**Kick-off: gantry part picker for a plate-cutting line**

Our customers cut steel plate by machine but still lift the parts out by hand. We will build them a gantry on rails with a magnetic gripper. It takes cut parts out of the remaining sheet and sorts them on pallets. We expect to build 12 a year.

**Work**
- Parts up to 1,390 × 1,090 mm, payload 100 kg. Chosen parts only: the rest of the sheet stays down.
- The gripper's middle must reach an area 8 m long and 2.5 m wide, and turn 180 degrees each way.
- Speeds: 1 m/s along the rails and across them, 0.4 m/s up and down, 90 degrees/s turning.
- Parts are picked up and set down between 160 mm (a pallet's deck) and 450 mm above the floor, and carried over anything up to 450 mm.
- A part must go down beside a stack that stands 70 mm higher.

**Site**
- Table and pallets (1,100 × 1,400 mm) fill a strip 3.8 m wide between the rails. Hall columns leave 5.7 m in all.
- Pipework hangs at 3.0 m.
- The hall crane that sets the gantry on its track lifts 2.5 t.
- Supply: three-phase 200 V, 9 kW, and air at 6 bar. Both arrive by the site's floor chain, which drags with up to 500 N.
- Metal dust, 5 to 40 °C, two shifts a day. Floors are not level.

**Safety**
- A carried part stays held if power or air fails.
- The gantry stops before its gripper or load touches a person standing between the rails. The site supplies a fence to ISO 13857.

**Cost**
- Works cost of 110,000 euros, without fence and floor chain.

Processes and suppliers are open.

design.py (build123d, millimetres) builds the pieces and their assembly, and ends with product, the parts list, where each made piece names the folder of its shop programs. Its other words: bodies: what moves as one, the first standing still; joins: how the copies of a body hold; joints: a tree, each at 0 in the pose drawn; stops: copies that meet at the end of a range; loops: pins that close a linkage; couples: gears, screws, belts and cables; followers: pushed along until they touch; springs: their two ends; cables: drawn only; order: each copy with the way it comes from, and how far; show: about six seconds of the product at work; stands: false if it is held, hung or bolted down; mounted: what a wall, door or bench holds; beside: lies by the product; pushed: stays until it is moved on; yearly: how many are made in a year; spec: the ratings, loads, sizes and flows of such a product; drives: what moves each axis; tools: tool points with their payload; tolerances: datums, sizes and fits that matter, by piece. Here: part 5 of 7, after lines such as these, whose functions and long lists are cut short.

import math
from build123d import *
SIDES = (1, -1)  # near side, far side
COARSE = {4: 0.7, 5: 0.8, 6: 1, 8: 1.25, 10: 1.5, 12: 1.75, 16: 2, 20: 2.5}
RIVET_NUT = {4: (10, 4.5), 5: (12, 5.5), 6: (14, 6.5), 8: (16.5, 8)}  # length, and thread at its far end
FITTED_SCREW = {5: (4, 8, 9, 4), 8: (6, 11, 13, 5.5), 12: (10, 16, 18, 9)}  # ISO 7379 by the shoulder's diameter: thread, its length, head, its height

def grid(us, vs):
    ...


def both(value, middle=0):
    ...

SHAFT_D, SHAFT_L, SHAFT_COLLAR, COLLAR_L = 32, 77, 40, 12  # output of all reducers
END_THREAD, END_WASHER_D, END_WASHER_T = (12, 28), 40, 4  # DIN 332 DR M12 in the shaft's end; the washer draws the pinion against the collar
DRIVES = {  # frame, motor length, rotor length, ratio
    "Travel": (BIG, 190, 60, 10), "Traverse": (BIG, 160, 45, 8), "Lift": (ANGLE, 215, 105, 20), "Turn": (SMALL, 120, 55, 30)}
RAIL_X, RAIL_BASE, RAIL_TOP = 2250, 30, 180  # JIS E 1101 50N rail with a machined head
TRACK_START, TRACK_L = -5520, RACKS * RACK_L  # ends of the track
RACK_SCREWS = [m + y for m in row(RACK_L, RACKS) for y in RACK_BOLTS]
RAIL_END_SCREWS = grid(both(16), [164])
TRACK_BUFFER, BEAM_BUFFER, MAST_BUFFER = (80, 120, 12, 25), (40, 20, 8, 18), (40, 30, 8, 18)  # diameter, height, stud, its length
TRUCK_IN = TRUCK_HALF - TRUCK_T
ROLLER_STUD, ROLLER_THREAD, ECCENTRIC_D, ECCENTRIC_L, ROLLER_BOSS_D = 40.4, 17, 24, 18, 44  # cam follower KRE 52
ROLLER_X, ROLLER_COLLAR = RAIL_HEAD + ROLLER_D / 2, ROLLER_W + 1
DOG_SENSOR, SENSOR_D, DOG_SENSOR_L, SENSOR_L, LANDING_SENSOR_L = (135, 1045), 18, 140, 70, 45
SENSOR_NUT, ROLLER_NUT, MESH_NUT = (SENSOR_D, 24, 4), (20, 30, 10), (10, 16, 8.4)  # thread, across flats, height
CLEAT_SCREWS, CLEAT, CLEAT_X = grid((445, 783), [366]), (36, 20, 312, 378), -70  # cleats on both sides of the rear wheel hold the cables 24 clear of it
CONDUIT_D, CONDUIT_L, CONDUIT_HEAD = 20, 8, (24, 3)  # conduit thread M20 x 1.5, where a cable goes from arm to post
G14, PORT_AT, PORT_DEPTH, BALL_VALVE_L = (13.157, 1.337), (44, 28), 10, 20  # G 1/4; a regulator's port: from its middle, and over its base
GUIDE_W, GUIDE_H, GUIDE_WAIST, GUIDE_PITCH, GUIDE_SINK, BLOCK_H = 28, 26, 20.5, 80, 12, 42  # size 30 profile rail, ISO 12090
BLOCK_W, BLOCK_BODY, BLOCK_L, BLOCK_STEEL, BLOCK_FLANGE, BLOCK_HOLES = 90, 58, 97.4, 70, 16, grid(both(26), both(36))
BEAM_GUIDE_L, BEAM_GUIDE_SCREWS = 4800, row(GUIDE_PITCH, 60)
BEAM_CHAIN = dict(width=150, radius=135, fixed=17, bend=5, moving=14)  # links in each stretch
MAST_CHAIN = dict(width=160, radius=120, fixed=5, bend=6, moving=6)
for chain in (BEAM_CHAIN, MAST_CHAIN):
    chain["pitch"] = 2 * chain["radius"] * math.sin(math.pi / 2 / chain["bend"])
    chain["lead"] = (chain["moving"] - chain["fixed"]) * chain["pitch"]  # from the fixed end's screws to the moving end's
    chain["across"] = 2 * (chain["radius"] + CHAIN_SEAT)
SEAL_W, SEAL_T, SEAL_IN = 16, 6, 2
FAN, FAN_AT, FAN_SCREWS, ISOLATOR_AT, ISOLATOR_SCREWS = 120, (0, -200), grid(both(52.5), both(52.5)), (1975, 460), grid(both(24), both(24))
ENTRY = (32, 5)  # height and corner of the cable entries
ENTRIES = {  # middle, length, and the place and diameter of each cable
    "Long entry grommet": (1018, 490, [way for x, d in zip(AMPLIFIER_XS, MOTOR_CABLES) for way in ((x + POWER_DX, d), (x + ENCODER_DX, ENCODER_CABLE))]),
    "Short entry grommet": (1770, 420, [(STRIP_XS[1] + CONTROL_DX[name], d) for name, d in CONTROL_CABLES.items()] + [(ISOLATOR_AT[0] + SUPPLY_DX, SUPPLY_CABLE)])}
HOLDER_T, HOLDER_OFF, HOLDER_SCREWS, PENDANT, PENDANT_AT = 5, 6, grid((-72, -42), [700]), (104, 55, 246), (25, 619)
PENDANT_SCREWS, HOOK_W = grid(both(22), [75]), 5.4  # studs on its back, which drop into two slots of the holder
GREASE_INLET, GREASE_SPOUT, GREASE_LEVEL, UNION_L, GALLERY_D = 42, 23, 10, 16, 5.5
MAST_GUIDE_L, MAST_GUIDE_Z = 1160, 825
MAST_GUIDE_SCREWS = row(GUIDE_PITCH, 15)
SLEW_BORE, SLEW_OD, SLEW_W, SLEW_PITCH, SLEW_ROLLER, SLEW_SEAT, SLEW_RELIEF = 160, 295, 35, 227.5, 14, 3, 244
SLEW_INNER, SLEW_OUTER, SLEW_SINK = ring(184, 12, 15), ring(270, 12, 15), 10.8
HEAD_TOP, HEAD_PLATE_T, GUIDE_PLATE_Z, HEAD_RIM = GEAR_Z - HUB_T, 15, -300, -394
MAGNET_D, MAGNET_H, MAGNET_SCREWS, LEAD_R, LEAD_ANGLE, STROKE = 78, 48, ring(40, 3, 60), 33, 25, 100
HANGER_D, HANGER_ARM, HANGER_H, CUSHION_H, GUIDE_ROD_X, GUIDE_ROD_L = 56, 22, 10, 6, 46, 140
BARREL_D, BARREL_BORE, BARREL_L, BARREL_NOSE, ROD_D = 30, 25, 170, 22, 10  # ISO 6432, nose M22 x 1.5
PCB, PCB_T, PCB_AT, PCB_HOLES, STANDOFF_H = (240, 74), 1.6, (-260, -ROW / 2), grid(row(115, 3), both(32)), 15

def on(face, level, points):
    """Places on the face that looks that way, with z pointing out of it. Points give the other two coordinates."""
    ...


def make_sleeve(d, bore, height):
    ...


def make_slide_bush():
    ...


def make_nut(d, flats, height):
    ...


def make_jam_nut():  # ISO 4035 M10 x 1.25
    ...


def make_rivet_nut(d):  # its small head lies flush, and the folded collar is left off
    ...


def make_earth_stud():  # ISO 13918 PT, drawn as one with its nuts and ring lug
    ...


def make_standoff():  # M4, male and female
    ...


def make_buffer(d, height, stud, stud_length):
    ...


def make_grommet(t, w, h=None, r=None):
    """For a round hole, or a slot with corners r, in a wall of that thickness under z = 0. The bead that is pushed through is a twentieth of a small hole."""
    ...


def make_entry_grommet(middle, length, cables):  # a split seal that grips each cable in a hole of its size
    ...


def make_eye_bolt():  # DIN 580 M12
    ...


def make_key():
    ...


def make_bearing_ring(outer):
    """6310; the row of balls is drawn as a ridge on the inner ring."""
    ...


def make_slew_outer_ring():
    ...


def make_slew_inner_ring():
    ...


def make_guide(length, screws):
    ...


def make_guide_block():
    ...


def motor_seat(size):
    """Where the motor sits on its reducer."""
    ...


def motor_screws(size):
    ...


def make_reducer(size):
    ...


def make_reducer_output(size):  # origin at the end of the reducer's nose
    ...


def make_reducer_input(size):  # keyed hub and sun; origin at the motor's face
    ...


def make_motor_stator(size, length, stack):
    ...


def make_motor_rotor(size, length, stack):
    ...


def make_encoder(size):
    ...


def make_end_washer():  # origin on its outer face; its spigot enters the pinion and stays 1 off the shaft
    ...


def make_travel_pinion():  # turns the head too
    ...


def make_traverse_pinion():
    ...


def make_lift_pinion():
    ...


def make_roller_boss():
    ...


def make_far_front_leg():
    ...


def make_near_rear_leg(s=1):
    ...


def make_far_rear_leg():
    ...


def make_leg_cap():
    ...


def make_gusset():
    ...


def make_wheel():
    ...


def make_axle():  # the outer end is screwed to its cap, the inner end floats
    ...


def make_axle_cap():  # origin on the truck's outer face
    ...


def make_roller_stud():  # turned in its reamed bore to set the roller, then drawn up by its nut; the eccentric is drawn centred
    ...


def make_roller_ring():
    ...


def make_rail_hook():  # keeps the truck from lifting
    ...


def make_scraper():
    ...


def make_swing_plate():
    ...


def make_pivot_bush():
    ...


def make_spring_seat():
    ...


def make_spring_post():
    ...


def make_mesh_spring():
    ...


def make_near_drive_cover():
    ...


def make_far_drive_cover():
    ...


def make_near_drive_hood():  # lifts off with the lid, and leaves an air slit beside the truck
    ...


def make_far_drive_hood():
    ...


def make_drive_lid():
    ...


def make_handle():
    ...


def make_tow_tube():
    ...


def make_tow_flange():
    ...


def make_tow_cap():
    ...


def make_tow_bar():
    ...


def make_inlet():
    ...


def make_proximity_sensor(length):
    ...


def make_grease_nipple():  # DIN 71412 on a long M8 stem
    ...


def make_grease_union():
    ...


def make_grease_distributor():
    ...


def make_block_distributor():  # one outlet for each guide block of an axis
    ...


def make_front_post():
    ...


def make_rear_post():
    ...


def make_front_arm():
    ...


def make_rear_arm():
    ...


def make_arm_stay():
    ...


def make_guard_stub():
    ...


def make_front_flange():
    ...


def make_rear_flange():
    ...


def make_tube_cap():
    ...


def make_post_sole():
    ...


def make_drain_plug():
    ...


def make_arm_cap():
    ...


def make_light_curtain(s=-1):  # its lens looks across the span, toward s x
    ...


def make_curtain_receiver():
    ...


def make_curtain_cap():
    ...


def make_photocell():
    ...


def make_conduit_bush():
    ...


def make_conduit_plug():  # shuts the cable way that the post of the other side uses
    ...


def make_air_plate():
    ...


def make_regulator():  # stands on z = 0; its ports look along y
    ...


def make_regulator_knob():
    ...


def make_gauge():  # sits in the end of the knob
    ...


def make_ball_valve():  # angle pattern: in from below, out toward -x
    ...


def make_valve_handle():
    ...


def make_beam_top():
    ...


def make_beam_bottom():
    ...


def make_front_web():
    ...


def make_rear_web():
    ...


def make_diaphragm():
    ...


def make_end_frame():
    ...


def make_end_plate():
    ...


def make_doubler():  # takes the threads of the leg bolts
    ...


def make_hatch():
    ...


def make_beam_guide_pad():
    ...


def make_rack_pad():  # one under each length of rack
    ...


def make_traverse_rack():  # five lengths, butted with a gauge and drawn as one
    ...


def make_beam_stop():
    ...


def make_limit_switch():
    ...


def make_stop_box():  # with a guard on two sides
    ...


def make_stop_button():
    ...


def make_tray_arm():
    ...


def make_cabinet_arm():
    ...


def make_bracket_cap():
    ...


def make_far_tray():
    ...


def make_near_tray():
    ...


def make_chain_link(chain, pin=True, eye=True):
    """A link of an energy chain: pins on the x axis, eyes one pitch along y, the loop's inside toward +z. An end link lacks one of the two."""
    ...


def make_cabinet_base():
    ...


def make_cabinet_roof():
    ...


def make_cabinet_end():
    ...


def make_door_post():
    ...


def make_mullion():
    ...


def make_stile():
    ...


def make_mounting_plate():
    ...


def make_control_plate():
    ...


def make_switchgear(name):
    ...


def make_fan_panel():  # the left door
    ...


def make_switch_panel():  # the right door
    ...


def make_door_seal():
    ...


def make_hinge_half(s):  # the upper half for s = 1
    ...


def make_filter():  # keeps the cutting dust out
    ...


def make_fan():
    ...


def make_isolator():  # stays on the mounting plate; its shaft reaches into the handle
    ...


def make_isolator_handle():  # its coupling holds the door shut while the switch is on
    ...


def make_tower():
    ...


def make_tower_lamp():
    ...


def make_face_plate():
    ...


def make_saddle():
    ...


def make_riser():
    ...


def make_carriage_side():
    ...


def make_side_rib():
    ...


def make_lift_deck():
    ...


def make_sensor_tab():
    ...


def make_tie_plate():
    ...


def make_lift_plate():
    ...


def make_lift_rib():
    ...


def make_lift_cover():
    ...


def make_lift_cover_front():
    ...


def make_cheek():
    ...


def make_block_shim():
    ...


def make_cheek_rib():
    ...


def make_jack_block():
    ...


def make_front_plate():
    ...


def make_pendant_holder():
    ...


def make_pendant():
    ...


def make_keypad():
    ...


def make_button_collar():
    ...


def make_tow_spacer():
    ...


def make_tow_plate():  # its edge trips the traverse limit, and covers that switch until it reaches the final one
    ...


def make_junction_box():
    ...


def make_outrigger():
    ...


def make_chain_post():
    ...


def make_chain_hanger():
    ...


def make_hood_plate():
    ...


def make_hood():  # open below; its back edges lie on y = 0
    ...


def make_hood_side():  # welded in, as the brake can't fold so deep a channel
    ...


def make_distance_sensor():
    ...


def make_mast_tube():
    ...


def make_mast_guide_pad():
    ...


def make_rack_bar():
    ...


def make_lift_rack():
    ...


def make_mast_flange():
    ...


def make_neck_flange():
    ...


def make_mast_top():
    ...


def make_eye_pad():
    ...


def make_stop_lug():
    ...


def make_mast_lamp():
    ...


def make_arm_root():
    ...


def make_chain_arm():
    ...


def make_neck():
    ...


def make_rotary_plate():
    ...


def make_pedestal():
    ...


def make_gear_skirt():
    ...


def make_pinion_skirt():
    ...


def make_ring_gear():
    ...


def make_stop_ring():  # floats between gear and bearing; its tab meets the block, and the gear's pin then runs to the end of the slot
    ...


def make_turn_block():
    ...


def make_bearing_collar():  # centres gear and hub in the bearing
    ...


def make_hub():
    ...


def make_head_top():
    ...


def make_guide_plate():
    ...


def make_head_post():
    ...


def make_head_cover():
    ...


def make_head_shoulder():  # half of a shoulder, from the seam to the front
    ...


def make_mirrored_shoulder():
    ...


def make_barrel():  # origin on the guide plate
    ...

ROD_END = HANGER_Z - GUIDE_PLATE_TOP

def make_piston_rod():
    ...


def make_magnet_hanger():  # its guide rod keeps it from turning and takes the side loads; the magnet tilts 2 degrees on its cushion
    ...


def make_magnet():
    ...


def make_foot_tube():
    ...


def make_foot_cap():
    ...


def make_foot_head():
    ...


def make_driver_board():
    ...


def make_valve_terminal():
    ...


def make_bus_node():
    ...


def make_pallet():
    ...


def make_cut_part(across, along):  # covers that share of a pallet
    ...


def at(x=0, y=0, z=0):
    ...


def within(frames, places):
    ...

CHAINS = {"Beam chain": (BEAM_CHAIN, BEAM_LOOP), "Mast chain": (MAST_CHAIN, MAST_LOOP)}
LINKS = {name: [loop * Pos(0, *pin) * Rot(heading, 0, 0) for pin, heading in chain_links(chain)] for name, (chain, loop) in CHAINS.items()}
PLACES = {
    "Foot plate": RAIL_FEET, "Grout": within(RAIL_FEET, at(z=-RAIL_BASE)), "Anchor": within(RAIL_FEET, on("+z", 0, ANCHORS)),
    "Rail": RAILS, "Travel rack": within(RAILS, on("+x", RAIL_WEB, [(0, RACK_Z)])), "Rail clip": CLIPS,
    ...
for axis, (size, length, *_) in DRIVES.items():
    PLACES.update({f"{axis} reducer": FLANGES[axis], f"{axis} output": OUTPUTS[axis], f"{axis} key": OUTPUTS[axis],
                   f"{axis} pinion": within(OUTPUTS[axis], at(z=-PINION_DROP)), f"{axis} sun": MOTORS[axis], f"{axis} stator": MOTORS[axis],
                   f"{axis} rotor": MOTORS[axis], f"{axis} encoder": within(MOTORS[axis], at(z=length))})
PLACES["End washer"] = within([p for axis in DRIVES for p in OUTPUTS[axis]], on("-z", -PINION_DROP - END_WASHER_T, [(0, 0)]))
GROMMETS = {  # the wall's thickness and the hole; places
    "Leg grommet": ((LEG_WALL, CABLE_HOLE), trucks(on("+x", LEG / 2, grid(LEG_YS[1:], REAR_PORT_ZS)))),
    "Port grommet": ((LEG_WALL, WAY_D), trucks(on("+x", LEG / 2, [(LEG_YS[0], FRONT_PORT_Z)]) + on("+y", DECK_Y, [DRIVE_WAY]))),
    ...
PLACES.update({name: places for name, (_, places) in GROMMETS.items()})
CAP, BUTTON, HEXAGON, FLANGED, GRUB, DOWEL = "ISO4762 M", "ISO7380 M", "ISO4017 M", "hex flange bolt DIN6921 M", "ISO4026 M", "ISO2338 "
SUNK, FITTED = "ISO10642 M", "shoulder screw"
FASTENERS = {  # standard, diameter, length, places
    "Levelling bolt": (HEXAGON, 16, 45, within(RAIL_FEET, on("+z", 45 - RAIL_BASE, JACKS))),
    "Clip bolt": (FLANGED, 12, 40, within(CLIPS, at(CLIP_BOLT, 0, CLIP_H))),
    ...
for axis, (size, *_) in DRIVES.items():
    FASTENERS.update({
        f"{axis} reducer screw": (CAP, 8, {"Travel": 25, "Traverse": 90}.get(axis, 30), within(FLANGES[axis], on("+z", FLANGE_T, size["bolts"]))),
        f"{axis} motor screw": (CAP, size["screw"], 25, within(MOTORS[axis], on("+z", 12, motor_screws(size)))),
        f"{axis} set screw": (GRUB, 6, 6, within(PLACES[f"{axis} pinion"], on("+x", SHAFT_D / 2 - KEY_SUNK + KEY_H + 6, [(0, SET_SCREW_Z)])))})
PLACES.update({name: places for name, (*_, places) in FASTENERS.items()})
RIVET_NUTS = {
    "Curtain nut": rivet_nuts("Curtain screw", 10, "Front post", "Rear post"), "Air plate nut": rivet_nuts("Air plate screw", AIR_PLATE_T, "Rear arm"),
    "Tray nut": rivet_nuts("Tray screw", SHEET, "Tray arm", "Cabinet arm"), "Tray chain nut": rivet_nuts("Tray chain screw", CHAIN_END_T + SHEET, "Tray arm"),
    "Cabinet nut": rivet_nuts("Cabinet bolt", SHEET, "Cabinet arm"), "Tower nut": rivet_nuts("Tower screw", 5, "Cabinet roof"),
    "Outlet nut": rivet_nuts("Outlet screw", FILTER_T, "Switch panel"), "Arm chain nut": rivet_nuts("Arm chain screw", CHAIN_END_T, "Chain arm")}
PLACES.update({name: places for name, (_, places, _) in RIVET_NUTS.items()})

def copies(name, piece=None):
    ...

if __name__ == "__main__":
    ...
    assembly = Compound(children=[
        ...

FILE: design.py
        *copies("Far front leg", make_far_front_leg()),  # Far front leg
        *copies("Near rear leg", make_near_rear_leg()),  # Near rear leg
        *copies("Far rear leg", make_far_rear_leg()),  # Far rear leg
        *copies("Leg cap", make_leg_cap()),  # Leg cap
        *copies("Gusset", make_gusset()),  # Gusset
        *copies("Spring post", make_spring_post()),  # Spring post
        *copies("Spring seat", make_spring_seat()),  # Spring seat
        *copies("Mesh spring", make_mesh_spring()),  # Mesh spring
        *copies("Swing plate", make_swing_plate()),  # Swing plate
        *copies("Pivot bush", make_pivot_bush()),  # Pivot bush
        *copies("Mesh nut", make_nut(*MESH_NUT)),  # Mesh nut
        *copies("Tow tube", make_tow_tube()),  # Tow tube
        *copies("Tow flange", make_tow_flange()),  # Tow flange
        *copies("Tow cap", make_tow_cap()),  # Tow cap
        *copies("Tow bar", make_tow_bar()),  # Tow bar
        *copies("Supply inlet", make_inlet()),  # Supply inlet
        *copies("Wheel", make_wheel()),  # Wheel
        *copies("Axle", make_axle()),  # Axle
        *copies("Bearing outer ring", make_bearing_ring(True)),  # Bearing outer ring
        *copies("Bearing inner ring", make_bearing_ring(False)),  # Bearing inner ring
        *copies("Axle cap", make_axle_cap()),  # Axle cap
        *copies("Roller stud", make_roller_stud()),  # Roller stud
        *copies("Roller ring", make_roller_ring()),  # Roller ring
        *copies("Roller boss", make_roller_boss()),  # Roller boss
        *copies("Roller nut", make_nut(*ROLLER_NUT)),  # Roller nut
        *copies("Dog sensor", make_proximity_sensor(DOG_SENSOR_L)),  # Dog sensor
        *copies("Dog sensor nut", make_nut(*SENSOR_NUT)),  # Dog sensor nut
        *copies("Nose nipple", make_grease_nipple()),  # Nose nipple
        *copies("Rail hook", make_rail_hook()),  # Rail hook
        *copies("Scraper", make_scraper()),  # Scraper
        *copies("Near drive cover", make_near_drive_cover()),  # Near drive cover
        *copies("Far drive cover", make_far_drive_cover()),  # Far drive cover
        *copies("Near drive hood", make_near_drive_hood()),  # Near drive hood
        *copies("Far drive hood", make_far_drive_hood()),  # Far drive hood
        *copies("Drive lid", make_drive_lid()),  # Drive lid
        *copies("Handle", make_handle()),  # Handle
        *copies("Front post", make_front_post()),  # Front post
        *copies("Rear post", make_rear_post()),  # Rear post
        *copies("Front arm", make_front_arm()),  # Front arm
        *copies("Rear arm", make_rear_arm()),  # Rear arm
        *copies("Arm stay", make_arm_stay()),  # Arm stay
        *copies("Front flange", make_front_flange()),  # Front flange
        *copies("Rear flange", make_rear_flange()),  # Rear flange
        *copies("Front stub", make_guard_stub()),  # Front stub
        *copies("Rear stub", make_guard_stub()),  # Rear stub
        *copies("Post cap", make_tube_cap()),  # Post cap
        *copies("Post sole", make_post_sole()),  # Post sole
        *copies("Drain plug", make_drain_plug()),  # Drain plug
        *copies("Arm cap", make_arm_cap()),  # Arm cap
        *copies("Light curtain", make_light_curtain()),  # Light curtain
        *copies("Curtain receiver", make_curtain_receiver()),  # Curtain receiver
        *copies("Curtain cap", make_curtain_cap()),  # Curtain cap
        *copies("Photocell", make_photocell()),  # Photocell
        *copies("Conduit bush", make_conduit_bush()),  # Conduit bush
        *copies("Conduit plug", make_conduit_plug()),  # Conduit plug
        *copies("Air plate", make_air_plate()),  # Air plate
        *copies("Regulator", make_regulator()),  # Regulator
        *copies("Regulator knob", make_regulator_knob()),  # Regulator knob
        *copies("Gauge", make_gauge()),  # Gauge
        *copies("Ball valve", make_ball_valve()),  # Ball valve
        *copies("Valve handle", make_valve_handle()),  # Valve handle
        *copies("Beam bottom", make_beam_bottom()),  # Beam bottom
        *copies("Beam top", make_beam_top()),  # Beam top
        *copies("Front web", make_front_web()),  # Front web
        *copies("Rear web", make_rear_web()),  # Rear web
        *copies("Diaphragm", make_diaphragm()),  # Diaphragm
        *copies("Doubler", make_doubler()),  # Doubler
        *copies("End frame", make_end_frame()),  # End frame
        *copies("End plate", make_end_plate()),  # End plate
        *copies("Hatch", make_hatch()),  # Hatch
        *copies("Beam guide pad", make_beam_guide_pad()),  # Beam guide pad
        *copies("Beam guide", make_guide(BEAM_GUIDE_L, BEAM_GUIDE_SCREWS)),  # Beam guide
        *copies("Rack pad", make_rack_pad()),  # Rack pad
        *copies("Traverse rack", make_traverse_rack()),  # Traverse rack
        *copies("Beam stop", make_beam_stop()),  # Beam stop
        *copies("Beam buffer", make_buffer(*BEAM_BUFFER)),  # Beam buffer
        *copies("Far limit sensor", make_proximity_sensor(SENSOR_L)),  # Far limit sensor
        *copies("Far limit nut", make_nut(*SENSOR_NUT)),  # Far limit nut
        *copies("Limit switch", make_limit_switch()),  # Limit switch
        *copies("Stop box", make_stop_box()),  # Stop box
        *copies("Stop button", make_stop_button()),  # Stop button
        *copies("Tray arm", make_tray_arm()),  # Tray arm
        *copies("Cabinet arm", make_cabinet_arm()),  # Cabinet arm
        *copies("Bracket cap", make_bracket_cap()),  # Bracket cap
        *copies("Far tray", make_far_tray()),  # Far tray
        *copies("Near tray", make_near_tray()),  # Near tray
        *copies("Beam chain fixed end", make_chain_link(BEAM_CHAIN, pin=False)),  # Beam chain fixed end
        *copies("Beam chain link", make_chain_link(BEAM_CHAIN)),  # Beam chain link
        *copies("Beam chain moving end", make_chain_link(BEAM_CHAIN, eye=False)),  # Beam chain moving end
        *copies("Mast chain fixed end", make_chain_link(MAST_CHAIN, pin=False)),  # Mast chain fixed end
        *copies("Mast chain link", make_chain_link(MAST_CHAIN)),  # Mast chain link
        *copies("Mast chain moving end", make_chain_link(MAST_CHAIN, eye=False)),  # Mast chain moving end
        *copies("Cabinet base", make_cabinet_base()),  # Cabinet base
        *copies("Cabinet roof", make_cabinet_roof()),  # Cabinet roof
        *copies("Cabinet end", make_cabinet_end()),  # Cabinet end
        *copies("Stile", make_stile()),  # Stile
        *copies("Mounting plate", make_mounting_plate()),  # Mounting plate
        *copies("Control plate", make_control_plate()),  # Control plate
        *copies("Door post", make_door_post()),  # Door post
        *copies("Mullion", make_mullion()),  # Mullion
        *copies("Long entry grommet", make_entry_grommet(*ENTRIES["Long entry grommet"])),  # Long entry grommet
        *copies("Short entry grommet", make_entry_grommet(*ENTRIES["Short entry grommet"])),  # Short entry grommet
        *copies("Servo amplifier", make_switchgear("Servo amplifier")),  # Servo amplifier
        *copies("Braking resistor", make_switchgear("Braking resistor")),  # Braking resistor
        *copies("Motion controller", make_switchgear("Motion controller")),  # Motion controller
        *copies("Safety controller", make_switchgear("Safety controller")),  # Safety controller
        *copies("Power supply", make_switchgear("Power supply")),  # Power supply
        *copies("Supply breaker", make_switchgear("Supply breaker")),  # Supply breaker
        *copies("Mains filter", make_switchgear("Mains filter")),  # Mains filter
        *copies("Circuit breaker", make_switchgear("Circuit breaker")),  # Circuit breaker
        *copies("Contactor", make_switchgear("Contactor")),  # Contactor
        *copies("Terminal strip", make_switchgear("Terminal strip")),  # Terminal strip
        *copies("Fan panel", make_fan_panel()),  # Fan panel
        *copies("Switch panel", make_switch_panel()),  # Switch panel
        *copies("Door seal", make_door_seal()),  # Door seal
        *copies("Frame hinge", make_hinge_half(-1)),  # Frame hinge
        *copies("Door hinge", make_hinge_half(1)),  # Door hinge
        *copies("Earth stud", make_earth_stud()),  # Earth stud
        *copies("Filter", make_filter()),  # Filter
        *copies("Fan", make_fan()),  # Fan
        *copies("Isolator", make_isolator()),  # Isolator
        *copies("Isolator handle", make_isolator_handle()),  # Isolator handle
        *copies("Signal tower", make_tower()),  # Signal tower
        *copies("Green lamp", make_tower_lamp()),  # Green lamp
        *copies("Amber lamp", make_tower_lamp()),  # Amber lamp
        *copies("Red lamp", make_tower_lamp()),  # Red lamp
        *copies("Beam block", make_guide_block()),  # Beam block
        *copies("Face plate", make_face_plate()),  # Face plate
        *copies("Saddle", make_saddle()),  # Saddle
        *copies("Grease nipple", make_grease_nipple()),  # Grease nipple
        *copies("Grease union", make_grease_union()),  # Grease union
        *copies("Block distributor", make_block_distributor()),  # Block distributor
        *copies("Riser", make_riser()),  # Riser
        *copies("Carriage side", make_carriage_side()),  # Carriage side
        *copies("Lift deck", make_lift_deck()),  # Lift deck
        *copies("Tie plate", make_tie_plate()),  # Tie plate
        *copies("Lift plate", make_lift_plate()),  # Lift plate
        *copies("Side rib", make_side_rib()),  # Side rib
        *copies("Lift rib", make_lift_rib()),  # Lift rib

        *copies("Sensor tab", make_sensor_tab()),  # Sensor tab
        *copies("Lift limit sensor", make_proximity_sensor(SENSOR_L)),  # Lift limit sensor
        *copies("Sensor nut", make_nut(*SENSOR_NUT)),  # Sensor nut
        *copies("Lift cover", make_lift_cover()),  # Lift cover
        *copies("Lift cover front", make_lift_cover_front()),  # Lift cover front
        *copies("Cheek", make_cheek()),  # Cheek
        *copies("Cheek rib", make_cheek_rib()),  # Cheek rib
        *copies("Jack block", make_jack_block()),  # Jack block
        *copies("Mast block", make_guide_block()),  # Mast block
        *copies("Block shim", make_block_shim()),  # Block shim
        *copies("Front plate", make_front_plate()),  # Front plate
        *copies("Holder spacer", make_sleeve(12, 6.4, HOLDER_OFF)),  # Holder spacer
        *copies("Pendant holder", make_pendant_holder()),  # Pendant holder
        *copies("Pendant", make_pendant()),  # Pendant
        *copies("Keypad", make_keypad()),  # Keypad
        *copies("Button collar", make_button_collar()),  # Button collar
        *copies("Pendant button", make_stop_button()),  # Pendant button
        *copies("Tow spacer", make_tow_spacer()),  # Tow spacer
        *copies("Tow plate", make_tow_plate()),  # Tow plate
        *copies("Junction box", make_junction_box()),  # Junction box
        *copies("Outrigger", make_outrigger()),  # Outrigger
        *copies("Chain post", make_chain_post()),  # Chain post
        *copies("Chain post cap", make_tube_cap()),  # Chain post cap
        *copies("Chain hanger", make_chain_hanger()),  # Chain hanger
        *copies("Hood plate", make_hood_plate()),  # Hood plate
        *copies("Hood", make_hood()),  # Hood
        *copies("Hood side", make_hood_side()),  # Hood side
        *copies("Distance sensor", make_distance_sensor()),  # Distance sensor
        *copies("Mast tube", make_mast_tube()),  # Mast tube
        *copies("Mast guide pad", make_mast_guide_pad()),  # Mast guide pad
        *copies("Mast guide", make_guide(MAST_GUIDE_L, MAST_GUIDE_SCREWS)),  # Mast guide
        *copies("Rack bar", make_rack_bar()),  # Rack bar
        *copies("Lift rack", make_lift_rack()),  # Lift rack
        *copies("Mast flange", make_mast_flange()),  # Mast flange
        *copies("Mast top", make_mast_top()),  # Mast top
        *copies("Eye pad", make_eye_pad()),  # Eye pad
        *copies("Eye bolt", make_eye_bolt()),  # Eye bolt
        *copies("Stop lug", make_stop_lug()),  # Stop lug
        *copies("Mast buffer", make_buffer(*MAST_BUFFER)),  # Mast buffer
        *copies("Mast lamp", make_mast_lamp()),  # Mast lamp
        *copies("Arm root", make_arm_root()),  # Arm root
        *copies("Chain arm", make_chain_arm()),  # Chain arm
        *copies("Chain arm cap", make_tube_cap()),  # Chain arm cap
        *copies("Grease distributor", make_grease_distributor()),  # Grease distributor
        *copies("Turn block", make_turn_block()),  # Turn block
        *copies("Home sensor", make_proximity_sensor(SENSOR_L)),  # Home sensor
        *copies("Neck flange", make_neck_flange()),  # Neck flange
        *copies("Neck", make_neck()),  # Neck
        *copies("Rotary plate", make_rotary_plate()),  # Rotary plate
        *copies("Pedestal", make_pedestal()),  # Pedestal
        *copies("Gear skirt", make_gear_skirt()),  # Gear skirt
        *copies("Pinion skirt", make_pinion_skirt()),  # Pinion skirt
        *copies("Slew outer ring", make_slew_outer_ring()),  # Slew outer ring
        *copies("Slew inner ring", make_slew_inner_ring()),  # Slew inner ring
        *copies("Bearing collar", make_bearing_collar()),  # Bearing collar
        *copies("Ring gear", make_ring_gear()),  # Ring gear
        *copies("Stop ring", make_stop_ring()),  # Stop ring
        *copies("Hub", make_hub()),  # Hub
        *copies("Head top", make_head_top()),  # Head top
        *copies("Guide plate", make_guide_plate()),  # Guide plate
        *copies("Head post", make_head_post()),  # Head post
        *copies("Head cover", make_head_cover()),  # Head cover
        *copies("Head shoulder", make_head_shoulder()),  # Head shoulder
        *copies("Mirrored shoulder", make_mirrored_shoulder()),  # Mirrored shoulder
        *copies("Cylinder barrel", make_barrel()),  # Cylinder barrel
        *copies("Piston rod", make_piston_rod()),  # Piston rod
        *copies("Magnet hanger", make_magnet_hanger()),  # Magnet hanger
        *copies("Jam nut", make_jam_nut()),  # Jam nut
        *copies("Magnet", make_magnet()),  # Magnet
        *copies("Cushion", make_sleeve(30, 12, CUSHION_H + 2)),  # Cushion
        *copies("Slide bush", make_slide_bush()),  # Slide bush
        *copies("Foot tube", make_foot_tube()),  # Foot tube
        *copies("Foot cap", make_foot_cap()),  # Foot cap
        *copies("Foot head", make_foot_head()),  # Foot head
        *copies("Landing sensor", make_proximity_sensor(LANDING_SENSOR_L)),  # Landing sensor
        *copies("Standoff", make_standoff()),  # Standoff
        *copies("Driver board", make_driver_board()),  # Driver board
        *copies("Valve terminal", make_valve_terminal()),  # Valve terminal
        *copies("Bus node", make_bus_node()),  # Bus node
        *copies("Pallet", make_pallet()),  # Pallet
        *copies("Whole part", make_cut_part(1, 1)),  # Whole part
        *copies("Half part", make_cut_part(1, 0.5)),  # Half part
        *copies("Quarter part", make_cut_part(0.5, 0.5)),  # Quarter part
        *copies("Travel reducer", make_reducer(DRIVES["Travel"][0])),  # Travel reducer
        *copies("Travel output", make_reducer_output(DRIVES["Travel"][0])),  # Travel output
        *copies("Travel key", make_key()),  # Travel key
        *copies("Travel pinion", make_travel_pinion()),  # Travel pinion
        *copies("Travel sun", make_reducer_input(DRIVES["Travel"][0])),  # Travel sun
        *copies("Travel stator", make_motor_stator(*DRIVES["Travel"][:3])),  # Travel stator
        *copies("Travel rotor", make_motor_rotor(*DRIVES["Travel"][:3])),  # Travel rotor
        *copies("Travel encoder", make_encoder(DRIVES["Travel"][0])),  # Travel encoder
        *copies("Traverse reducer", make_reducer(DRIVES["Traverse"][0])),  # Traverse reducer
        *copies("Traverse output", make_reducer_output(DRIVES["Traverse"][0])),  # Traverse output
        *copies("Traverse key", make_key()),  # Traverse key
        *copies("Traverse pinion", make_traverse_pinion()),  # Traverse pinion
        *copies("Traverse sun", make_reducer_input(DRIVES["Traverse"][0])),  # Traverse sun
        *copies("Traverse stator", make_motor_stator(*DRIVES["Traverse"][:3])),  # Traverse stator
        *copies("Traverse rotor", make_motor_rotor(*DRIVES["Traverse"][:3])),  # Traverse rotor
        *copies("Traverse encoder", make_encoder(DRIVES["Traverse"][0])),  # Traverse encoder
        *copies("Lift reducer", make_reducer(DRIVES["Lift"][0])),  # Lift reducer
        *copies("Lift output", make_reducer_output(DRIVES["Lift"][0])),  # Lift output
        *copies("Lift key", make_key()),  # Lift key
        *copies("Lift pinion", make_lift_pinion()),  # Lift pinion
        *copies("Lift sun", make_reducer_input(DRIVES["Lift"][0])),  # Lift sun
        *copies("Lift stator", make_motor_stator(*DRIVES["Lift"][:3])),  # Lift stator
        *copies("Lift rotor", make_motor_rotor(*DRIVES["Lift"][:3])),  # Lift rotor
        *copies("Lift encoder", make_encoder(DRIVES["Lift"][0])),  # Lift encoder
        *copies("Turn reducer", make_reducer(DRIVES["Turn"][0])),  # Turn reducer
        *copies("Turn output", make_reducer_output(DRIVES["Turn"][0])),  # Turn output
        *copies("Turn key", make_key()),  # Turn key
        *copies("Turn pinion", make_travel_pinion()),  # Turn pinion
        *copies("Turn sun", make_reducer_input(DRIVES["Turn"][0])),  # Turn sun
        *copies("Turn stator", make_motor_stator(*DRIVES["Turn"][:3])),  # Turn stator
        *copies("Turn rotor", make_motor_rotor(*DRIVES["Turn"][:3])),  # Turn rotor
        *copies("Turn encoder", make_encoder(DRIVES["Turn"][0])),  # Turn encoder
        *copies("End washer", make_end_washer()),  # End washer
        *copies("Leg grommet", make_grommet(*GROMMETS["Leg grommet"][0])),  # Leg grommet
        *copies("Port grommet", make_grommet(*GROMMETS["Port grommet"][0])),  # Port grommet
        *copies("Truck grommet", make_grommet(*GROMMETS["Truck grommet"][0])),  # Truck grommet
        *copies("Cap grommet", make_grommet(*GROMMETS["Cap grommet"][0])),  # Cap grommet
        *copies("Arm grommet", make_grommet(*GROMMETS["Arm grommet"][0])),  # Arm grommet
        *copies("Post grommet", make_grommet(*GROMMETS["Post grommet"][0])),  # Post grommet
        *copies("End grommet", make_grommet(*GROMMETS["End grommet"][0])),  # End grommet
        *copies("Guard grommet", make_grommet(*GROMMETS["Guard grommet"][0])),  # Guard grommet
        *copies("Hose grommet", make_grommet(*GROMMETS["Hose grommet"][0])),  # Hose grommet
        *copies("Motor grommet", make_grommet(*GROMMETS["Motor grommet"][0])),  # Motor grommet
        *copies("Control grommet", make_grommet(*GROMMETS["Control grommet"][0])),  # Control grommet
        *copies("Hood grommet", make_grommet(*GROMMETS["Hood grommet"][0])),  # Hood grommet
        *copies("Mast grommet", make_grommet(*GROMMETS["Mast grommet"][0])),  # Mast grommet
        *copies("Plate grommet", make_grommet(*GROMMETS["Plate grommet"][0])),  # Plate grommet
        *copies("Foot grommet", make_grommet(*GROMMETS["Foot grommet"][0])),  # Foot grommet
        *copies("Levelling bolt"),  # Levelling bolt
        *copies("Clip bolt"),  # Clip bolt
        *copies("Rack bolt"),  # Rack bolt
        *copies("Track stop bolt"),  # Track stop bolt
        *copies("Dog screw"),  # Dog screw
        *copies("Axle cap screw"),  # Axle cap screw
        *copies("Axle bolt"),  # Axle bolt
        *copies("Cleat screw"),  # Cleat screw
        *copies("Leg plug"),  # Leg plug
        *copies("Scraper bolt"),  # Scraper bolt
        *copies("Bush screw"),  # Bush screw
        *copies("Mesh bolt"),  # Mesh bolt
        *copies("Drive cover screw"),  # Drive cover screw
        *copies("Lid screw"),  # Lid screw
        *copies("Handle screw"),  # Handle screw
        *copies("Inlet screw"),  # Inlet screw
        *copies("Distributor screw"),  # Distributor screw
        *copies("Front guard bolt"),  # Front guard bolt
        *copies("Rear guard bolt"),  # Rear guard bolt
        *copies("Tow bolt"),  # Tow bolt
        *copies("Curtain screw"),  # Curtain screw
        *copies("Air plate screw"),  # Air plate screw
        *copies("Regulator screw"),  # Regulator screw
        *copies("Leg dowel"),  # Leg dowel
        *copies("Leg bolt"),  # Leg bolt
        *copies("End plate screw"),  # End plate screw
        *copies("Stop box screw"),  # Stop box screw
        *copies("Hatch screw"),  # Hatch screw
        *copies("Beam guide screw"),  # Beam guide screw
        *copies("Traverse rack screw"),  # Traverse rack screw
        *copies("Switch screw"),  # Switch screw
        *copies("Tray screw"),  # Tray screw
        *copies("Tray chain screw"),  # Tray chain screw
        *copies("Cabinet bolt"),  # Cabinet bolt
        *copies("Mounting plate screw"),  # Mounting plate screw
        *copies("Switchgear screw"),  # Switchgear screw
        *copies("Panel screw"),  # Panel screw
        *copies("Fan screw"),  # Fan screw
        *copies("Outlet screw"),  # Outlet screw
        *copies("Isolator screw"),  # Isolator screw
        *copies("Tower screw"),  # Tower screw
        *copies("Beam block screw"),  # Beam block screw
        *copies("Saddle screw"),  # Saddle screw
        *copies("Side screw"),  # Side screw
        *copies("Deck screw"),  # Deck screw
        *copies("Deck dowel"),  # Deck dowel
        *copies("Lift plate screw"),  # Lift plate screw
        *copies("Lift cover screw"),  # Lift cover screw
        *copies("Cheek pin"),  # Cheek pin
        *copies("Cheek bolt"),  # Cheek bolt
        *copies("Mast block screw"),  # Mast block screw
        *copies("Jack screw"),  # Jack screw
        *copies("Front plate screw"),  # Front plate screw
        *copies("Holder screw"),  # Holder screw
        *copies("Pendant screw"),  # Pendant screw
        *copies("Tow plate screw"),  # Tow plate screw
        *copies("Tow chain screw"),  # Tow chain screw
        *copies("Box screw"),  # Box screw
        *copies("Outrigger bolt"),  # Outrigger bolt
        *copies("Hanger screw"),  # Hanger screw
        *copies("Hanger chain screw"),  # Hanger chain screw
        *copies("Hood screw"),  # Hood screw
        *copies("Sensor screw"),  # Sensor screw
        *copies("Mast guide screw"),  # Mast guide screw
        *copies("Lift rack screw"),  # Lift rack screw
        *copies("Lift rack dowel"),  # Lift rack dowel
        *copies("Mast lamp screw"),  # Mast lamp screw
        *copies("Arm bolt"),  # Arm bolt
        *copies("Arm chain screw"),  # Arm chain screw
        *copies("Mast dowel"),  # Mast dowel
        *copies("Mast bolt"),  # Mast bolt
        *copies("Pedestal screw"),  # Pedestal screw
        *copies("Gear skirt screw"),  # Gear skirt screw
        *copies("Pinion skirt screw"),  # Pinion skirt screw
        *copies("Slew screw"),  # Slew screw
        *copies("Hub screw"),  # Hub screw
        *copies("Ring pin"),  # Ring pin
        *copies("Head screw"),  # Head screw
        *copies("Upper post screw"),  # Upper post screw
        *copies("Lower post screw"),  # Lower post screw
        *copies("Head cover screw"),  # Head cover screw
        *copies("Shoulder screw"),  # Shoulder screw
        *copies("Magnet screw"),  # Magnet screw
        *copies("Guide rod"),  # Guide rod
        *copies("Foot screw"),  # Foot screw
        *copies("Board screw"),  # Board screw
        *copies("Valve screw"),  # Valve screw
        *copies("Travel reducer screw"),  # Travel reducer screw
        *copies("Travel motor screw"),  # Travel motor screw
        *copies("Travel set screw"),  # Travel set screw
        *copies("Traverse reducer screw"),  # Traverse reducer screw
        *copies("Traverse motor screw"),  # Traverse motor screw
        *copies("Traverse set screw"),  # Traverse set screw
        *copies("Lift reducer screw"),  # Lift reducer screw
        *copies("Lift motor screw"),  # Lift motor screw
        *copies("Lift set screw"),  # Lift set screw
        *copies("Turn reducer screw"),  # Turn reducer screw
        *copies("Turn motor screw"),  # Turn motor screw
        *copies("End screw"),  # End screw
        *copies("Turn set screw"),  # Turn set screw
        *copies("Curtain nut", make_rivet_nut(5)),  # Curtain nut
        *copies("Air plate nut", make_rivet_nut(6)),  # Air plate nut
        *copies("Tray nut", make_rivet_nut(6)),  # Tray nut
        *copies("Tray chain nut", make_rivet_nut(6)),  # Tray chain nut
        *copies("Cabinet nut", make_rivet_nut(8)),  # Cabinet nut
        *copies("Tower nut", make_rivet_nut(4)),  # Tower nut
        *copies("Outlet nut", make_rivet_nut(4)),  # Outlet nut
        *copies("Arm chain nut", make_rivet_nut(6)),  # Arm chain nut
    ])


# ======== Pieces

GREY, DARK, YELLOW, SILVER = "#8b92a2 paint", "#2a2e3b paint", "#f6c700 paint", "#b4b5b9 paint"
ZINC, BRIGHT, BLACKENED, ALUMINIUM, BLACK, RED = "zinc steel", "steel", "blackened steel", "aluminium", "#18181a plastic", "#d8232a plastic"
S235, DC01, C45, AL6061 = "mild steel S235", "steel DC01", "steel C45", "aluminium 6061-T6"
LEGS = ["Near front leg", "Near rear leg", "Far front leg", "Far rear leg"]
TRUCK_FRAME = ["Truck inner side", "Bay side", "Truck top", "Nose plate", "Bulkhead", "Tail plate", "Drive deck", "Roller plate", "Truck outer side", "Pinion guard", *LEGS,
               "Gusset", "Leg cap", "Spring post", "Roller boss", "Tow flange", "Tow tube", "Tow cap", "Tow bar"]
GUARD_FRAME = ["Front flange", "Rear flange", "Front stub", "Rear stub", "Front arm", "Rear arm", "Front post", "Rear post", "Post cap", "Post sole", "Arm cap"]
BEAM_FRAME = ["Beam bottom", "Doubler", "Rear web", "Diaphragm", "End frame", "Front web", "Beam top", "Beam guide pad", "Rack pad", "Beam stop", "Tray arm", "Cabinet arm", "Bracket cap"]
MAST_FRAME = ["Mast tube", "Mast flange", "Mast top", "Mast guide pad", "Rack bar", "Stop lug", "Eye pad"]
MADE = [
    (S235, DARK, TRUCK_FRAME + ["End plate", "Drive lid", "Air plate", "Stile", "Door post", "Mullion", "Pendant holder"]),
    (S235, YELLOW, GUARD_FRAME + ["Arm stay", "Limit dog", "Dog cam"]),
    (S235, GREY, BEAM_FRAME + MAST_FRAME + ["Face plate", "Saddle", "Carriage side", "Lift deck", "Tie plate", "Lift plate", "Cheek", "Cheek rib", "Jack block", "Front plate",
                                          "Tow spacer", "Tow plate", "Outrigger", "Chain post", "Chain post cap", "Arm root", "Chain arm", "Chain arm cap", "Neck flange", "Neck", "Rotary plate",
                                          "Side rib", "Lift rib", "Sensor tab", "Turn block"]),
    (S235, BLACKENED, ["Foot plate", "Track stop", "Rail clip", "Swing plate", "Spring seat"]),
    (S235, ZINC, ["Rail hook", "Scraper", "Chain hanger", "Hood plate", "Foot tube", "Foot cap", "Foot head", "Magnet hanger", "Stop ring", "Mounting plate", "Control plate"]),
    (DC01, DARK, ["Near drive cover", "Far drive cover", "Near drive hood", "Far drive hood", "Far tray", "Near tray", "Cabinet base", "Cabinet roof", "Cabinet end", "Fan panel", "Switch panel"]),
    (DC01, GREY, ["Hatch", "Lift cover", "Lift cover front", "Gear skirt", "Pinion skirt"]),
    (DC01, SILVER, ["Head cover", "Head shoulder", "Mirrored shoulder"]), (DC01, ZINC, ["Hood", "Hood side"]),
    (C45, BRIGHT, ["Wheel", "Axle", "Pivot bush", "Ring gear"]), (C45, DARK, ["Axle cap"]), (C45, BLACKENED, ["End washer"]),
    ("case-hardening steel 16MnCr5", BRIGHT, [f"{axis} pinion" for axis in DRIVES]),
    (AL6061, ALUMINIUM, ["Riser", "Bearing collar", "Hub", "Head top", "Guide plate", "Head post"]), (AL6061, GREY, ["Pedestal"]),
    ("stainless steel 304", "stainless steel", ["Handle", "Block shim"]), ("spring steel", BLACKENED, ["Mesh spring"]), ("FR4", "green plastic", ["Driver board"])]
FOLDERS = {"Turn pinion": "Travel pinion", "Front stub": "Guard stub", "Rear stub": "Guard stub", **dict.fromkeys(("Post cap", "Chain post cap", "Chain arm cap"), "Tube cap")}


def threads(places, d, depth, male=False, pitch=None):
    return [{"male": male, "d": d, "pitch": pitch or COARSE[d], "from": list(p.position), "to": list((p * Pos(0, 0, -depth)).position)} for p in places]


def bought(name, finish, grams=None, threads=None, material="steel", **more):
    return {"bought": name, "finish": finish, "material": material, **({"grams": grams} if grams else {}), **({"threads": threads} if threads else {}), **more}


def buffer(d, height, stud, length):
    return bought(f"rubber buffer {d} x {height}, stud M{stud}", "black rubber", threads=threads(at(), stud, length, True), material="rubber")


def sensor(name, length, reach, lead="M12 plug"):
    return bought(f"{name} M18 x 1, range {reach}, 24 V 10 mA, with {lead}", "nickel", length, threads(at(z=length), SENSOR_D, length, True, 1), "brass")


def fastener(name):
    """Small screws, and those that set or pivot something, are locked, unless they clamp a plastic that thread lock cracks or are undone in service."""
    standard, d, length, _ = FASTENERS[name]
    locked = (d <= 6 or standard in (SUNK, FITTED) or name in ("Dog screw", "Bush screw", "Jack screw")) and name not in [*ON_PLASTIC, "Panel screw"]
    if standard == FITTED:
        thread, tip, *_ = FITTED_SCREW[d]
        return bought(f"shoulder screw {d} x {length}, M{thread}, ISO 7379, 12.9{', with thread lock' * locked}", BLACKENED, threads=threads(at(), thread, tip, True), material="alloy steel 12.9")
    title = f"{standard}{d}x{length}{', with thread lock' * locked}"
    return bought(title, ZINC, threads=threads(at(), d, length, True)) if standard == FLANGED else {"bought": title}


ON_PLASTIC = [f"{name} screw" for name in ("Curtain", "Stop box", "Switchgear", "Fan", "Outlet", "Isolator", "Tower", "Pendant", "Mast lamp", "Board", "Valve", "Cleat")]
GUIDE_UNIT = "profile rail and carriage 30, flanged, rail {} long, 38.7 kN"
BLOCK_THREADS = threads(on("+z", BLOCK_H, BLOCK_HOLES), 10, BLOCK_FLANGE)
SLEW_UNIT, WHEEL_BEARING = "bolted crossed roller bearing 160 x 295 x 35, sealed, static 173 kN", "deep groove ball bearing 6310-2RS, 50 x 110 x 27"
ROLLER_UNIT, CYLINDER = "eccentric cam follower KRE 52, collar 24, stud M20 x 1.5", "air cylinder ISO 6432 25 x 100, single-acting, spring-extended, with reed switch"
CURTAIN_UNIT, REGULATOR_UNIT = "safety light curtain 440, type 4, 24 V 0.2 A", "air pressure regulator with strainer, G1/4, 10 bar"
VALVE_UNIT = "lockable angle ball valve G1/4 that vents its outlet, 10 bar"
TOWER_UNIT, STOP_UNIT = "signal tower 40, three LED tiers, 24 V 3 W", "emergency stop station, two break contacts, 24 V 3 A"
PENDANT_UNIT, CHAIN_UNIT = "jog pendant with keypad, emergency stop and spiral cord, 24 V 2 W", "energy chain 56 x {width}, radius {radius}, with end brackets and strain relief combs"
BOUGHT = {
    "Anchor": bought("wedge anchor M16 with nut and washer", ZINC), "Grout": bought("flowable epoxy grout, 80 MPa", "#77787a paint", 800, material="epoxy"),
    "Rail": bought("machined rail JIS E 1101 50N, drilled for racks, 12 m", "#3d3b38 steel", threads=threads(on("+y", TRACK_L / 2, RAIL_END_SCREWS) + on("-y", -TRACK_L / 2, RAIL_END_SCREWS), 12, 28)),
    "Travel rack": bought("rack module 3, 30 x 35, C45 hardened, twelve lengths of 999", BRIGHT, threads=threads(on("-z", 0, grid(RACK_SCREWS, [0])), 8, 20)),
    "Traverse rack": bought("rack module 2, 20 x 25, C45 hardened, five lengths of 955", BRIGHT), "Lift rack": bought("rack module 3, 30 x 35 x 641, C45 hardened", BRIGHT),
    "Track buffer": bought("cellular polyurethane crane buffer 80 x 120, stud M12, 1000 J", "black rubber", 420, threads(at(), *TRACK_BUFFER[2:], True), "foam"),
    "Beam buffer": buffer(*BEAM_BUFFER), "Mast buffer": buffer(*MAST_BUFFER),
    "Bearing outer ring": bought(WHEEL_BEARING, BRIGHT, 620), "Bearing inner ring": bought(WHEEL_BEARING, BRIGHT, 460),
    "Roller stud": bought(ROLLER_UNIT, BLACKENED, 300, threads(at(z=ROLLER_COLLAR + ROLLER_STUD), 20, ROLLER_THREAD, True, 1.5)), "Roller ring": bought(ROLLER_UNIT, BRIGHT, 240),
    "Dog sensor": sensor("inductive sensor", DOG_SENSOR_L, 8), "Home sensor": sensor("inductive sensor", SENSOR_L, 5),
    **dict.fromkeys(("Far limit sensor", "Lift limit sensor"), sensor("inductive limit sensor", SENSOR_L, 8)),
    "Landing sensor": sensor("inductive landing sensor", LANDING_SENSOR_L, 5, "moulded lead, set with thread lock"),
    **dict.fromkeys(("Dog sensor nut", "Far limit nut", "Sensor nut"), bought("sensor lock nut M18 x 1", "nickel", threads=threads(at(z=SENSOR_NUT[2]), SENSOR_D, SENSOR_NUT[2], pitch=1), material="brass")),
    "Roller nut": {"bought": "ISO4035 M20x1.5"}, "Mesh nut": {"bought": "ISO4032 M10"},
    "Earth stud": bought("earthing weld stud M6 x 16, ISO 13918 PT, with nuts and ring lug", BRIGHT),
    "Filter": bought("fan filter 125 x 125 with mat", "#c9cbd0 plastic", 60, material="ABS"),
    **{name: bought(f"blind rivet nut M{d}, reduced head, sheet 0.5-3, steel", ZINC, threads=threads(at(z=RIVET_NUT[d][1] - RIVET_NUT[d][0]), d, RIVET_NUT[d][1])) for name, (d, *_) in RIVET_NUTS.items()},
    "Photocell": bought("diffuse-reflection photocell M18 x 1, range 2 m, 24 V 20 mA", BLACK, 40, threads(at(), SENSOR_D, 25, True, 1), "PBT"),
    **{f"Conduit {kind}": bought(f"brass conduit {kind} M20 x 1.5", "brass", threads=threads(at(), CONDUIT_D, CONDUIT_L, True, 1.5), material="brass") for kind in ("bush", "plug")},
    "Supply inlet": bought("heavy-duty inlet, three phases and earth, 250 V 35 A, with six signal contacts and air coupling", "#55585e paint", 450, material="aluminium"),
    "Grease distributor": bought("grease distributor, two outlets", "brass", 280, threads(on("+x", 15, [(0, GREASE_LEVEL)]), 8, 12), "brass"),
    "Block distributor": bought("progressive grease distributor, four outlets", "brass", 340, threads(on("+y", GREASE_INLET, [(0, GREASE_LEVEL)]), 8, 12), "brass"),
    "Grease union": bought("straight union M8 for 4 mm grease line", "brass", threads=threads(at(), 8, 8, True), material="brass"),
    "Grease nipple": bought("grease nipple DIN 71412 M8", ZINC, threads=threads(at(), 8, 10, True)),
    "Nose nipple": bought("brass grease nipple DIN 71412 M8", "brass", threads=threads(at(), 8, 10, True), material="brass"),
    "Drain plug": bought("breather and drain plug M12 x 1.5", "nickel", 20, threads(at(), 12, 8, True, 1.5), "brass"),
    "Cable cleat": bought("split cable cleat for three cables, with insert M6", BLACK, 45, threads(on("-x", -TRUCK_IN, [(0, CLEAT_SCREWS[0][1])]), 6, 16), "PA6"),
    "Holder spacer": bought(f"spacer sleeve 6.4 x 12 x {HOLDER_OFF}", ZINC), "Cushion": bought(f"self-adhesive sponge rubber washer 12 x 30 x {CUSHION_H + 2}", "black rubber", material="foam"),
    "Slide bush": bought("flanged plain bush 12 x 14 x 15, flange 20, plastic", "dark grey plastic", 1.12, material="filled pa6 with solid lubricant"),
    "Door seal": bought(f"self-adhesive EPDM foam seal {SEAL_W} x {SEAL_T}", "black rubber", material="foam"),
    **dict.fromkeys(("Frame hinge", "Door hinge"), bought("round lift-off door hinge for welding, 12 across, 60 long, 30 kg a pair", DARK, material=S235)),
    **{name: bought(f"split cable entry seal {length} x {ENTRY[0]} with strain relief, IP54", "black rubber", material="rubber") for name, (_, length, _) in ENTRIES.items()},
    **dict.fromkeys(("Light curtain", "Curtain receiver"), bought(CURTAIN_UNIT, YELLOW, 480, material="aluminium")), "Curtain cap": bought(CURTAIN_UNIT, BLACK, 25, material="PC"),
    "Regulator": bought(REGULATOR_UNIT, "brass", 650, threads(on("+y", PORT_AT[0], [(0, PORT_AT[1])]), G14[0], PORT_DEPTH + 2, pitch=G14[1]), "brass"),
    "Regulator knob": bought(REGULATOR_UNIT, BLACK, 60, material="PA6"), "Gauge": bought(REGULATOR_UNIT, "#eeeeee plastic", 20, material="PC"),
    "Ball valve": bought(VALVE_UNIT, "nickel", 140, threads(at(), G14[0], PORT_DEPTH, True, G14[1]), "brass"), "Valve handle": bought(VALVE_UNIT, "#1c7a5a paint", 25),
    "Beam guide": bought(GUIDE_UNIT.format(BEAM_GUIDE_L), BRIGHT, 21450), "Beam block": bought(GUIDE_UNIT.format(BEAM_GUIDE_L), BRIGHT, 1090, BLOCK_THREADS),
    "Mast guide": bought(GUIDE_UNIT.format(MAST_GUIDE_L), BRIGHT, 5190), "Mast block": bought(GUIDE_UNIT.format(MAST_GUIDE_L), BRIGHT, 1090, BLOCK_THREADS),
    "Limit switch": bought("inductive limit switch, 24 V 10 mA", "#8f949c paint", 260, material="zinc"),
    "Stop box": bought(STOP_UNIT, "#f6c700 plastic", 150, material="PC"), "Stop button": bought(STOP_UNIT, RED, 30, material="PC"),
    **{f"{name} {part}": bought(CHAIN_UNIT.format(**chain), BLACK, material="PA6") for name, (chain, _) in CHAINS.items() for part in ("fixed end", "link", "moving end")},
    **{name: bought(title, "#c9cbd0 plastic", grams, material="PC") for name, title, grams in (
        ("Servo amplifier", "servo amplifier 200 V, up to 3 kW, 17 A, 57 A peak, with DC link terminals, brake output, safe stop 1, safely limited speed and safe torque off", 3200),
        ("Braking resistor", "braking resistor 13 ohm 500 W", 1400), ("Supply breaker", "two-pole circuit breaker 250 V 10 A", 240),
        ("Motion controller", "motion controller, five axes and field bus, 24 V 40 W", 1500), ("Safety controller", "safety controller with delayed outputs, 24 V 6 W", 450),
        ("Power supply", "power supply 200 V to 24 V 40 A", 1900), ("Mains filter", "three-phase mains filter 250 V 40 A", 1600),
        ("Circuit breaker", "three-pole circuit breaker 250 V 32 A", 900), ("Contactor", "three-pole contactor 250 V 40 A, coil 24 V", 550),
        ("Terminal strip", "terminal strip with fuses and earth bar, 250 V 41 A", 900), ("Isolator", "three-pole main switch 250 V 40 A, with extension shaft", 450))},
    "Fan": bought("fan 120 x 38, 24 V 6 W", BLACK, 300, threads(on("-z", 0, FAN_SCREWS), 4, 38), "PBT"),
    "Isolator handle": bought("lockable rotary handle with door interlock, IP65", RED, 120, threads(on("-z", 0, ISOLATOR_SCREWS), 4, 12), "PC"),
    "Signal tower": bought(TOWER_UNIT, "#eeeeee plastic", 380, material="ABS"),
    **{f"{colour} lamp": bought(TOWER_UNIT, f"{shade} plastic", 30, material="PC") for colour, shade in (("Green", "#18a558"), ("Amber", "#f59a12"), ("Red", "#e0262b"))},
    "Pendant": bought(PENDANT_UNIT, "#2b2b2e plastic", 600, threads(on("+y", 0, PENDANT_SCREWS), 4, 10), "ABS"), "Keypad": bought(PENDANT_UNIT, "#dfe1e6 plastic", 25, material="PET"),
    "Button collar": bought(PENDANT_UNIT, "#f6c700 plastic", 4, material="PC"), "Pendant button": bought(PENDANT_UNIT, RED, 30, material="PC"),
    "Junction box": bought("steel terminal box 160 x 150 x 415 with terminals, glands and air unions, 250 V 24 A", GREY, 4800),
    "Distance sensor": bought("laser distance sensor, 24 V 2 W", BLACK, 320, threads(on("+y", 0, grid([0], both(30))), 5, 10), "aluminium"),
    "Eye bolt": bought("eye bolt DIN580 M12, 340 kg", ZINC, threads=threads(at(), 12, 20.5, True)),
    "Mast lamp": bought("LED status lamp, 24 V 2 W", "#18e030 plastic", 90, material="PC"),
    "Slew outer ring": bought(SLEW_UNIT, BRIGHT, 6546), "Slew inner ring": bought(SLEW_UNIT, BRIGHT, 4854, threads(on("-z", 0, SLEW_INNER), 10, SLEW_W)),
    "Cylinder barrel": bought(CYLINDER, ALUMINIUM, 250, threads(at(), BARREL_NOSE, HEAD_PLATE_T, True, 1.5), "aluminium"),
    "Piston rod": bought(CYLINDER, "stainless steel", 130, threads(at(z=ROD_END + 26), ROD_D, 26, True, 1.25), "stainless steel"),
    "Jam nut": {"bought": "ISO4035 M10x1.25"},
    "Magnet": bought("permanent holding magnet 78 x 48, 900 N, released by 24 V 1 A", ZINC, 1500, threads(on("+z", 0, MAGNET_SCREWS), 6, 13)),
    "Standoff": bought("male-female hexagon standoff M4 x 15 + 8", "brass", threads=threads(at(), 4, 8, True) + threads(at(z=STANDOFF_H), 4, 9), material="brass"),
    "Valve terminal": bought("valve terminal, twelve bistable 3/2 valves, 24 V 0.4 W each", ALUMINIUM, 950, material="aluminium"),
    "Bus node": bought("field bus node, 72 outputs and 32 inputs, feed terminals for 25 A, 24 V 5 W", "#c9cbd0 plastic", 350, material="PC"),
    "Pallet": bought("plastic pallet 1100 x 1400", BLACK, 28000, material="HDPE", prop=True),
    "Whole part": bought("cut steel plate 1090 x 1390 x 6", "#55544c steel", prop=True), "Half part": bought("cut steel plate 1090 x 690 x 6", "#7f8a94 steel", prop=True),
    "Quarter part": bought("cut steel plate 540 x 690 x 6", "#7f8a94 steel", prop=True),
    **{name: bought(f"rubber grommet for a hole {' x '.join(map(str, hole[:2]))} in a wall of {t}", "black rubber", material="rubber") for name, ((t, *hole), _) in GROMMETS.items()},
    **{name: fastener(name) for name in FASTENERS}}
SERVOS = {  # name, rated and peak N m, grams of motor and of reducer
    "Travel": ("1.5 kW 3000 rpm, 4.8 N m, 9 A", 4.8, 14.3, 8600, 7800), "Traverse": ("1 kW 3000 rpm, 3.2 N m, 6 A", 3.2, 9.5, 7300, 7800),
    "Lift": ("3 kW 3000 rpm, 9.6 N m, 17 A", 9.6, 28.6, 13000, 12000), "Turn": ("0.75 kW 3000 rpm, 2.4 N m, 5.8 A", 2.4, 7.2, 3800, 4600)}
for axis, (size, _, _, ratio) in DRIVES.items():
    rating, rated, _, motor_grams, reducer_grams = SERVOS[axis]
    motor = f"AC servo motor 200 V {rating}, with absolute encoder and 24 V spring brake {round(1.7 * rated)} N m"
    reducer = f"{'right-angle ' * ('knee' in size)}planetary reducer {size['body']}, {ratio}:1, sealed"
    BOUGHT.update({
        f"{axis} stator": bought(motor, "#1c1c1f paint", round(0.7 * motor_grams)), f"{axis} rotor": bought(motor, BRIGHT, round(0.26 * motor_grams)),
        f"{axis} encoder": bought(motor, RED, round(0.04 * motor_grams), material="PBT"), f"{axis} key": bought("parallel key DIN6885 A 10 x 8 x 50", BRIGHT),
        f"{axis} reducer": bought(reducer, ALUMINIUM, round(0.8 * reducer_grams), threads(within([motor_seat(size)], on("+z", 0, motor_screws(size))), size["screw"], 20), "aluminium"),
        f"{axis} output": bought(reducer, BRIGHT, round(0.15 * reducer_grams), threads(on("-z", -SHAFT_L, [(0, 0)]), *END_THREAD)), f"{axis} sun": bought(reducer, BRIGHT, round(0.05 * reducer_grams))})
PIECES = {**{name: {"folder": FOLDERS.get(name, name).lower().replace(" ", "_"), "material": material, "finish": finish} for material, finish, names in MADE for name in names}, **BOUGHT}
PIECES["Magnet hanger"]["threads"] = threads(at(z=HANGER_H), ROD_D, HANGER_H, pitch=1.25) + threads(at(GUIDE_ROD_X, 0, HANGER_H), ROD_D, HANGER_H)


# ======== Bodies and joints

SPOTS = {f"{name}-{k + 1}": place for name, places in PLACES.items() for k, place in enumerate(places)}


def every(*names):
    return [f"{name}-{k + 1}" for name in names for k in range(len(PLACES[name]))]


def side(s, *names):
    return [copy for copy in every(*names) if s * SPOTS[copy].position.X > RAIL_X / 2]


def share(k, count, *names):
    """The k-th of count equal shares of each name's copies."""
    return [copy for name in names for copy in every(name)[k * len(PLACES[name]) // count:(k + 1) * len(PLACES[name]) // count]]


def between(first, last):
    names = list(PLACES)
    return names[names.index(first):names.index(last) + 1]


def turning(axis):
    return f"{axis} output", f"{axis} key", f"{axis} pinion", f"{axis} set screw"


def housed(axis):
    return f"{axis} reducer", f"{axis} stator", f"{axis} encoder", f"{axis} reducer screw", f"{axis} motor screw"


def hinge(name, parent, copy, **more):
    return {"name": name, "type": "hinge", "on": parent, "moves": name, "at": list(SPOTS[copy].position), "axis": list(way(copy)), **more}


def way(copy):
    return tuple(round(v, 6) + 0 for v in SPOTS[copy].z_axis.direction)


NAMES = {1: "near", -1: "far"}
UNITS = [(f"{NAMES[s]} travel", "Travel", k, f"{NAMES[s]} swing") for k, s in enumerate(SIDES)] + [("traverse", "Traverse", 0, "carriage"), ("lift", "Lift", 0, "carriage"), ("turn", "Turn", 0, "mast")]
CHAIN_ENDS = {"Beam chain": ("bridge", "carriage", "traverse"), "Mast chain": ("carriage", "mast", "lift")}
STILL = {"Beam chain": 5, "Mast chain": 3}  # links that lie still over the whole range
CARRIERS = {name: [fixed] * (STILL[name] + 1) + [f"{name.lower()} {k}" for k in range(STILL[name] + 1, len(LINKS[name]) - 1)] + [moving] for name, (fixed, moving, _) in CHAIN_ENDS.items()}
HINGED = [(name, k) for name in CHAINS for k in range(STILL[name] + 1, len(LINKS[name]) - 1)]
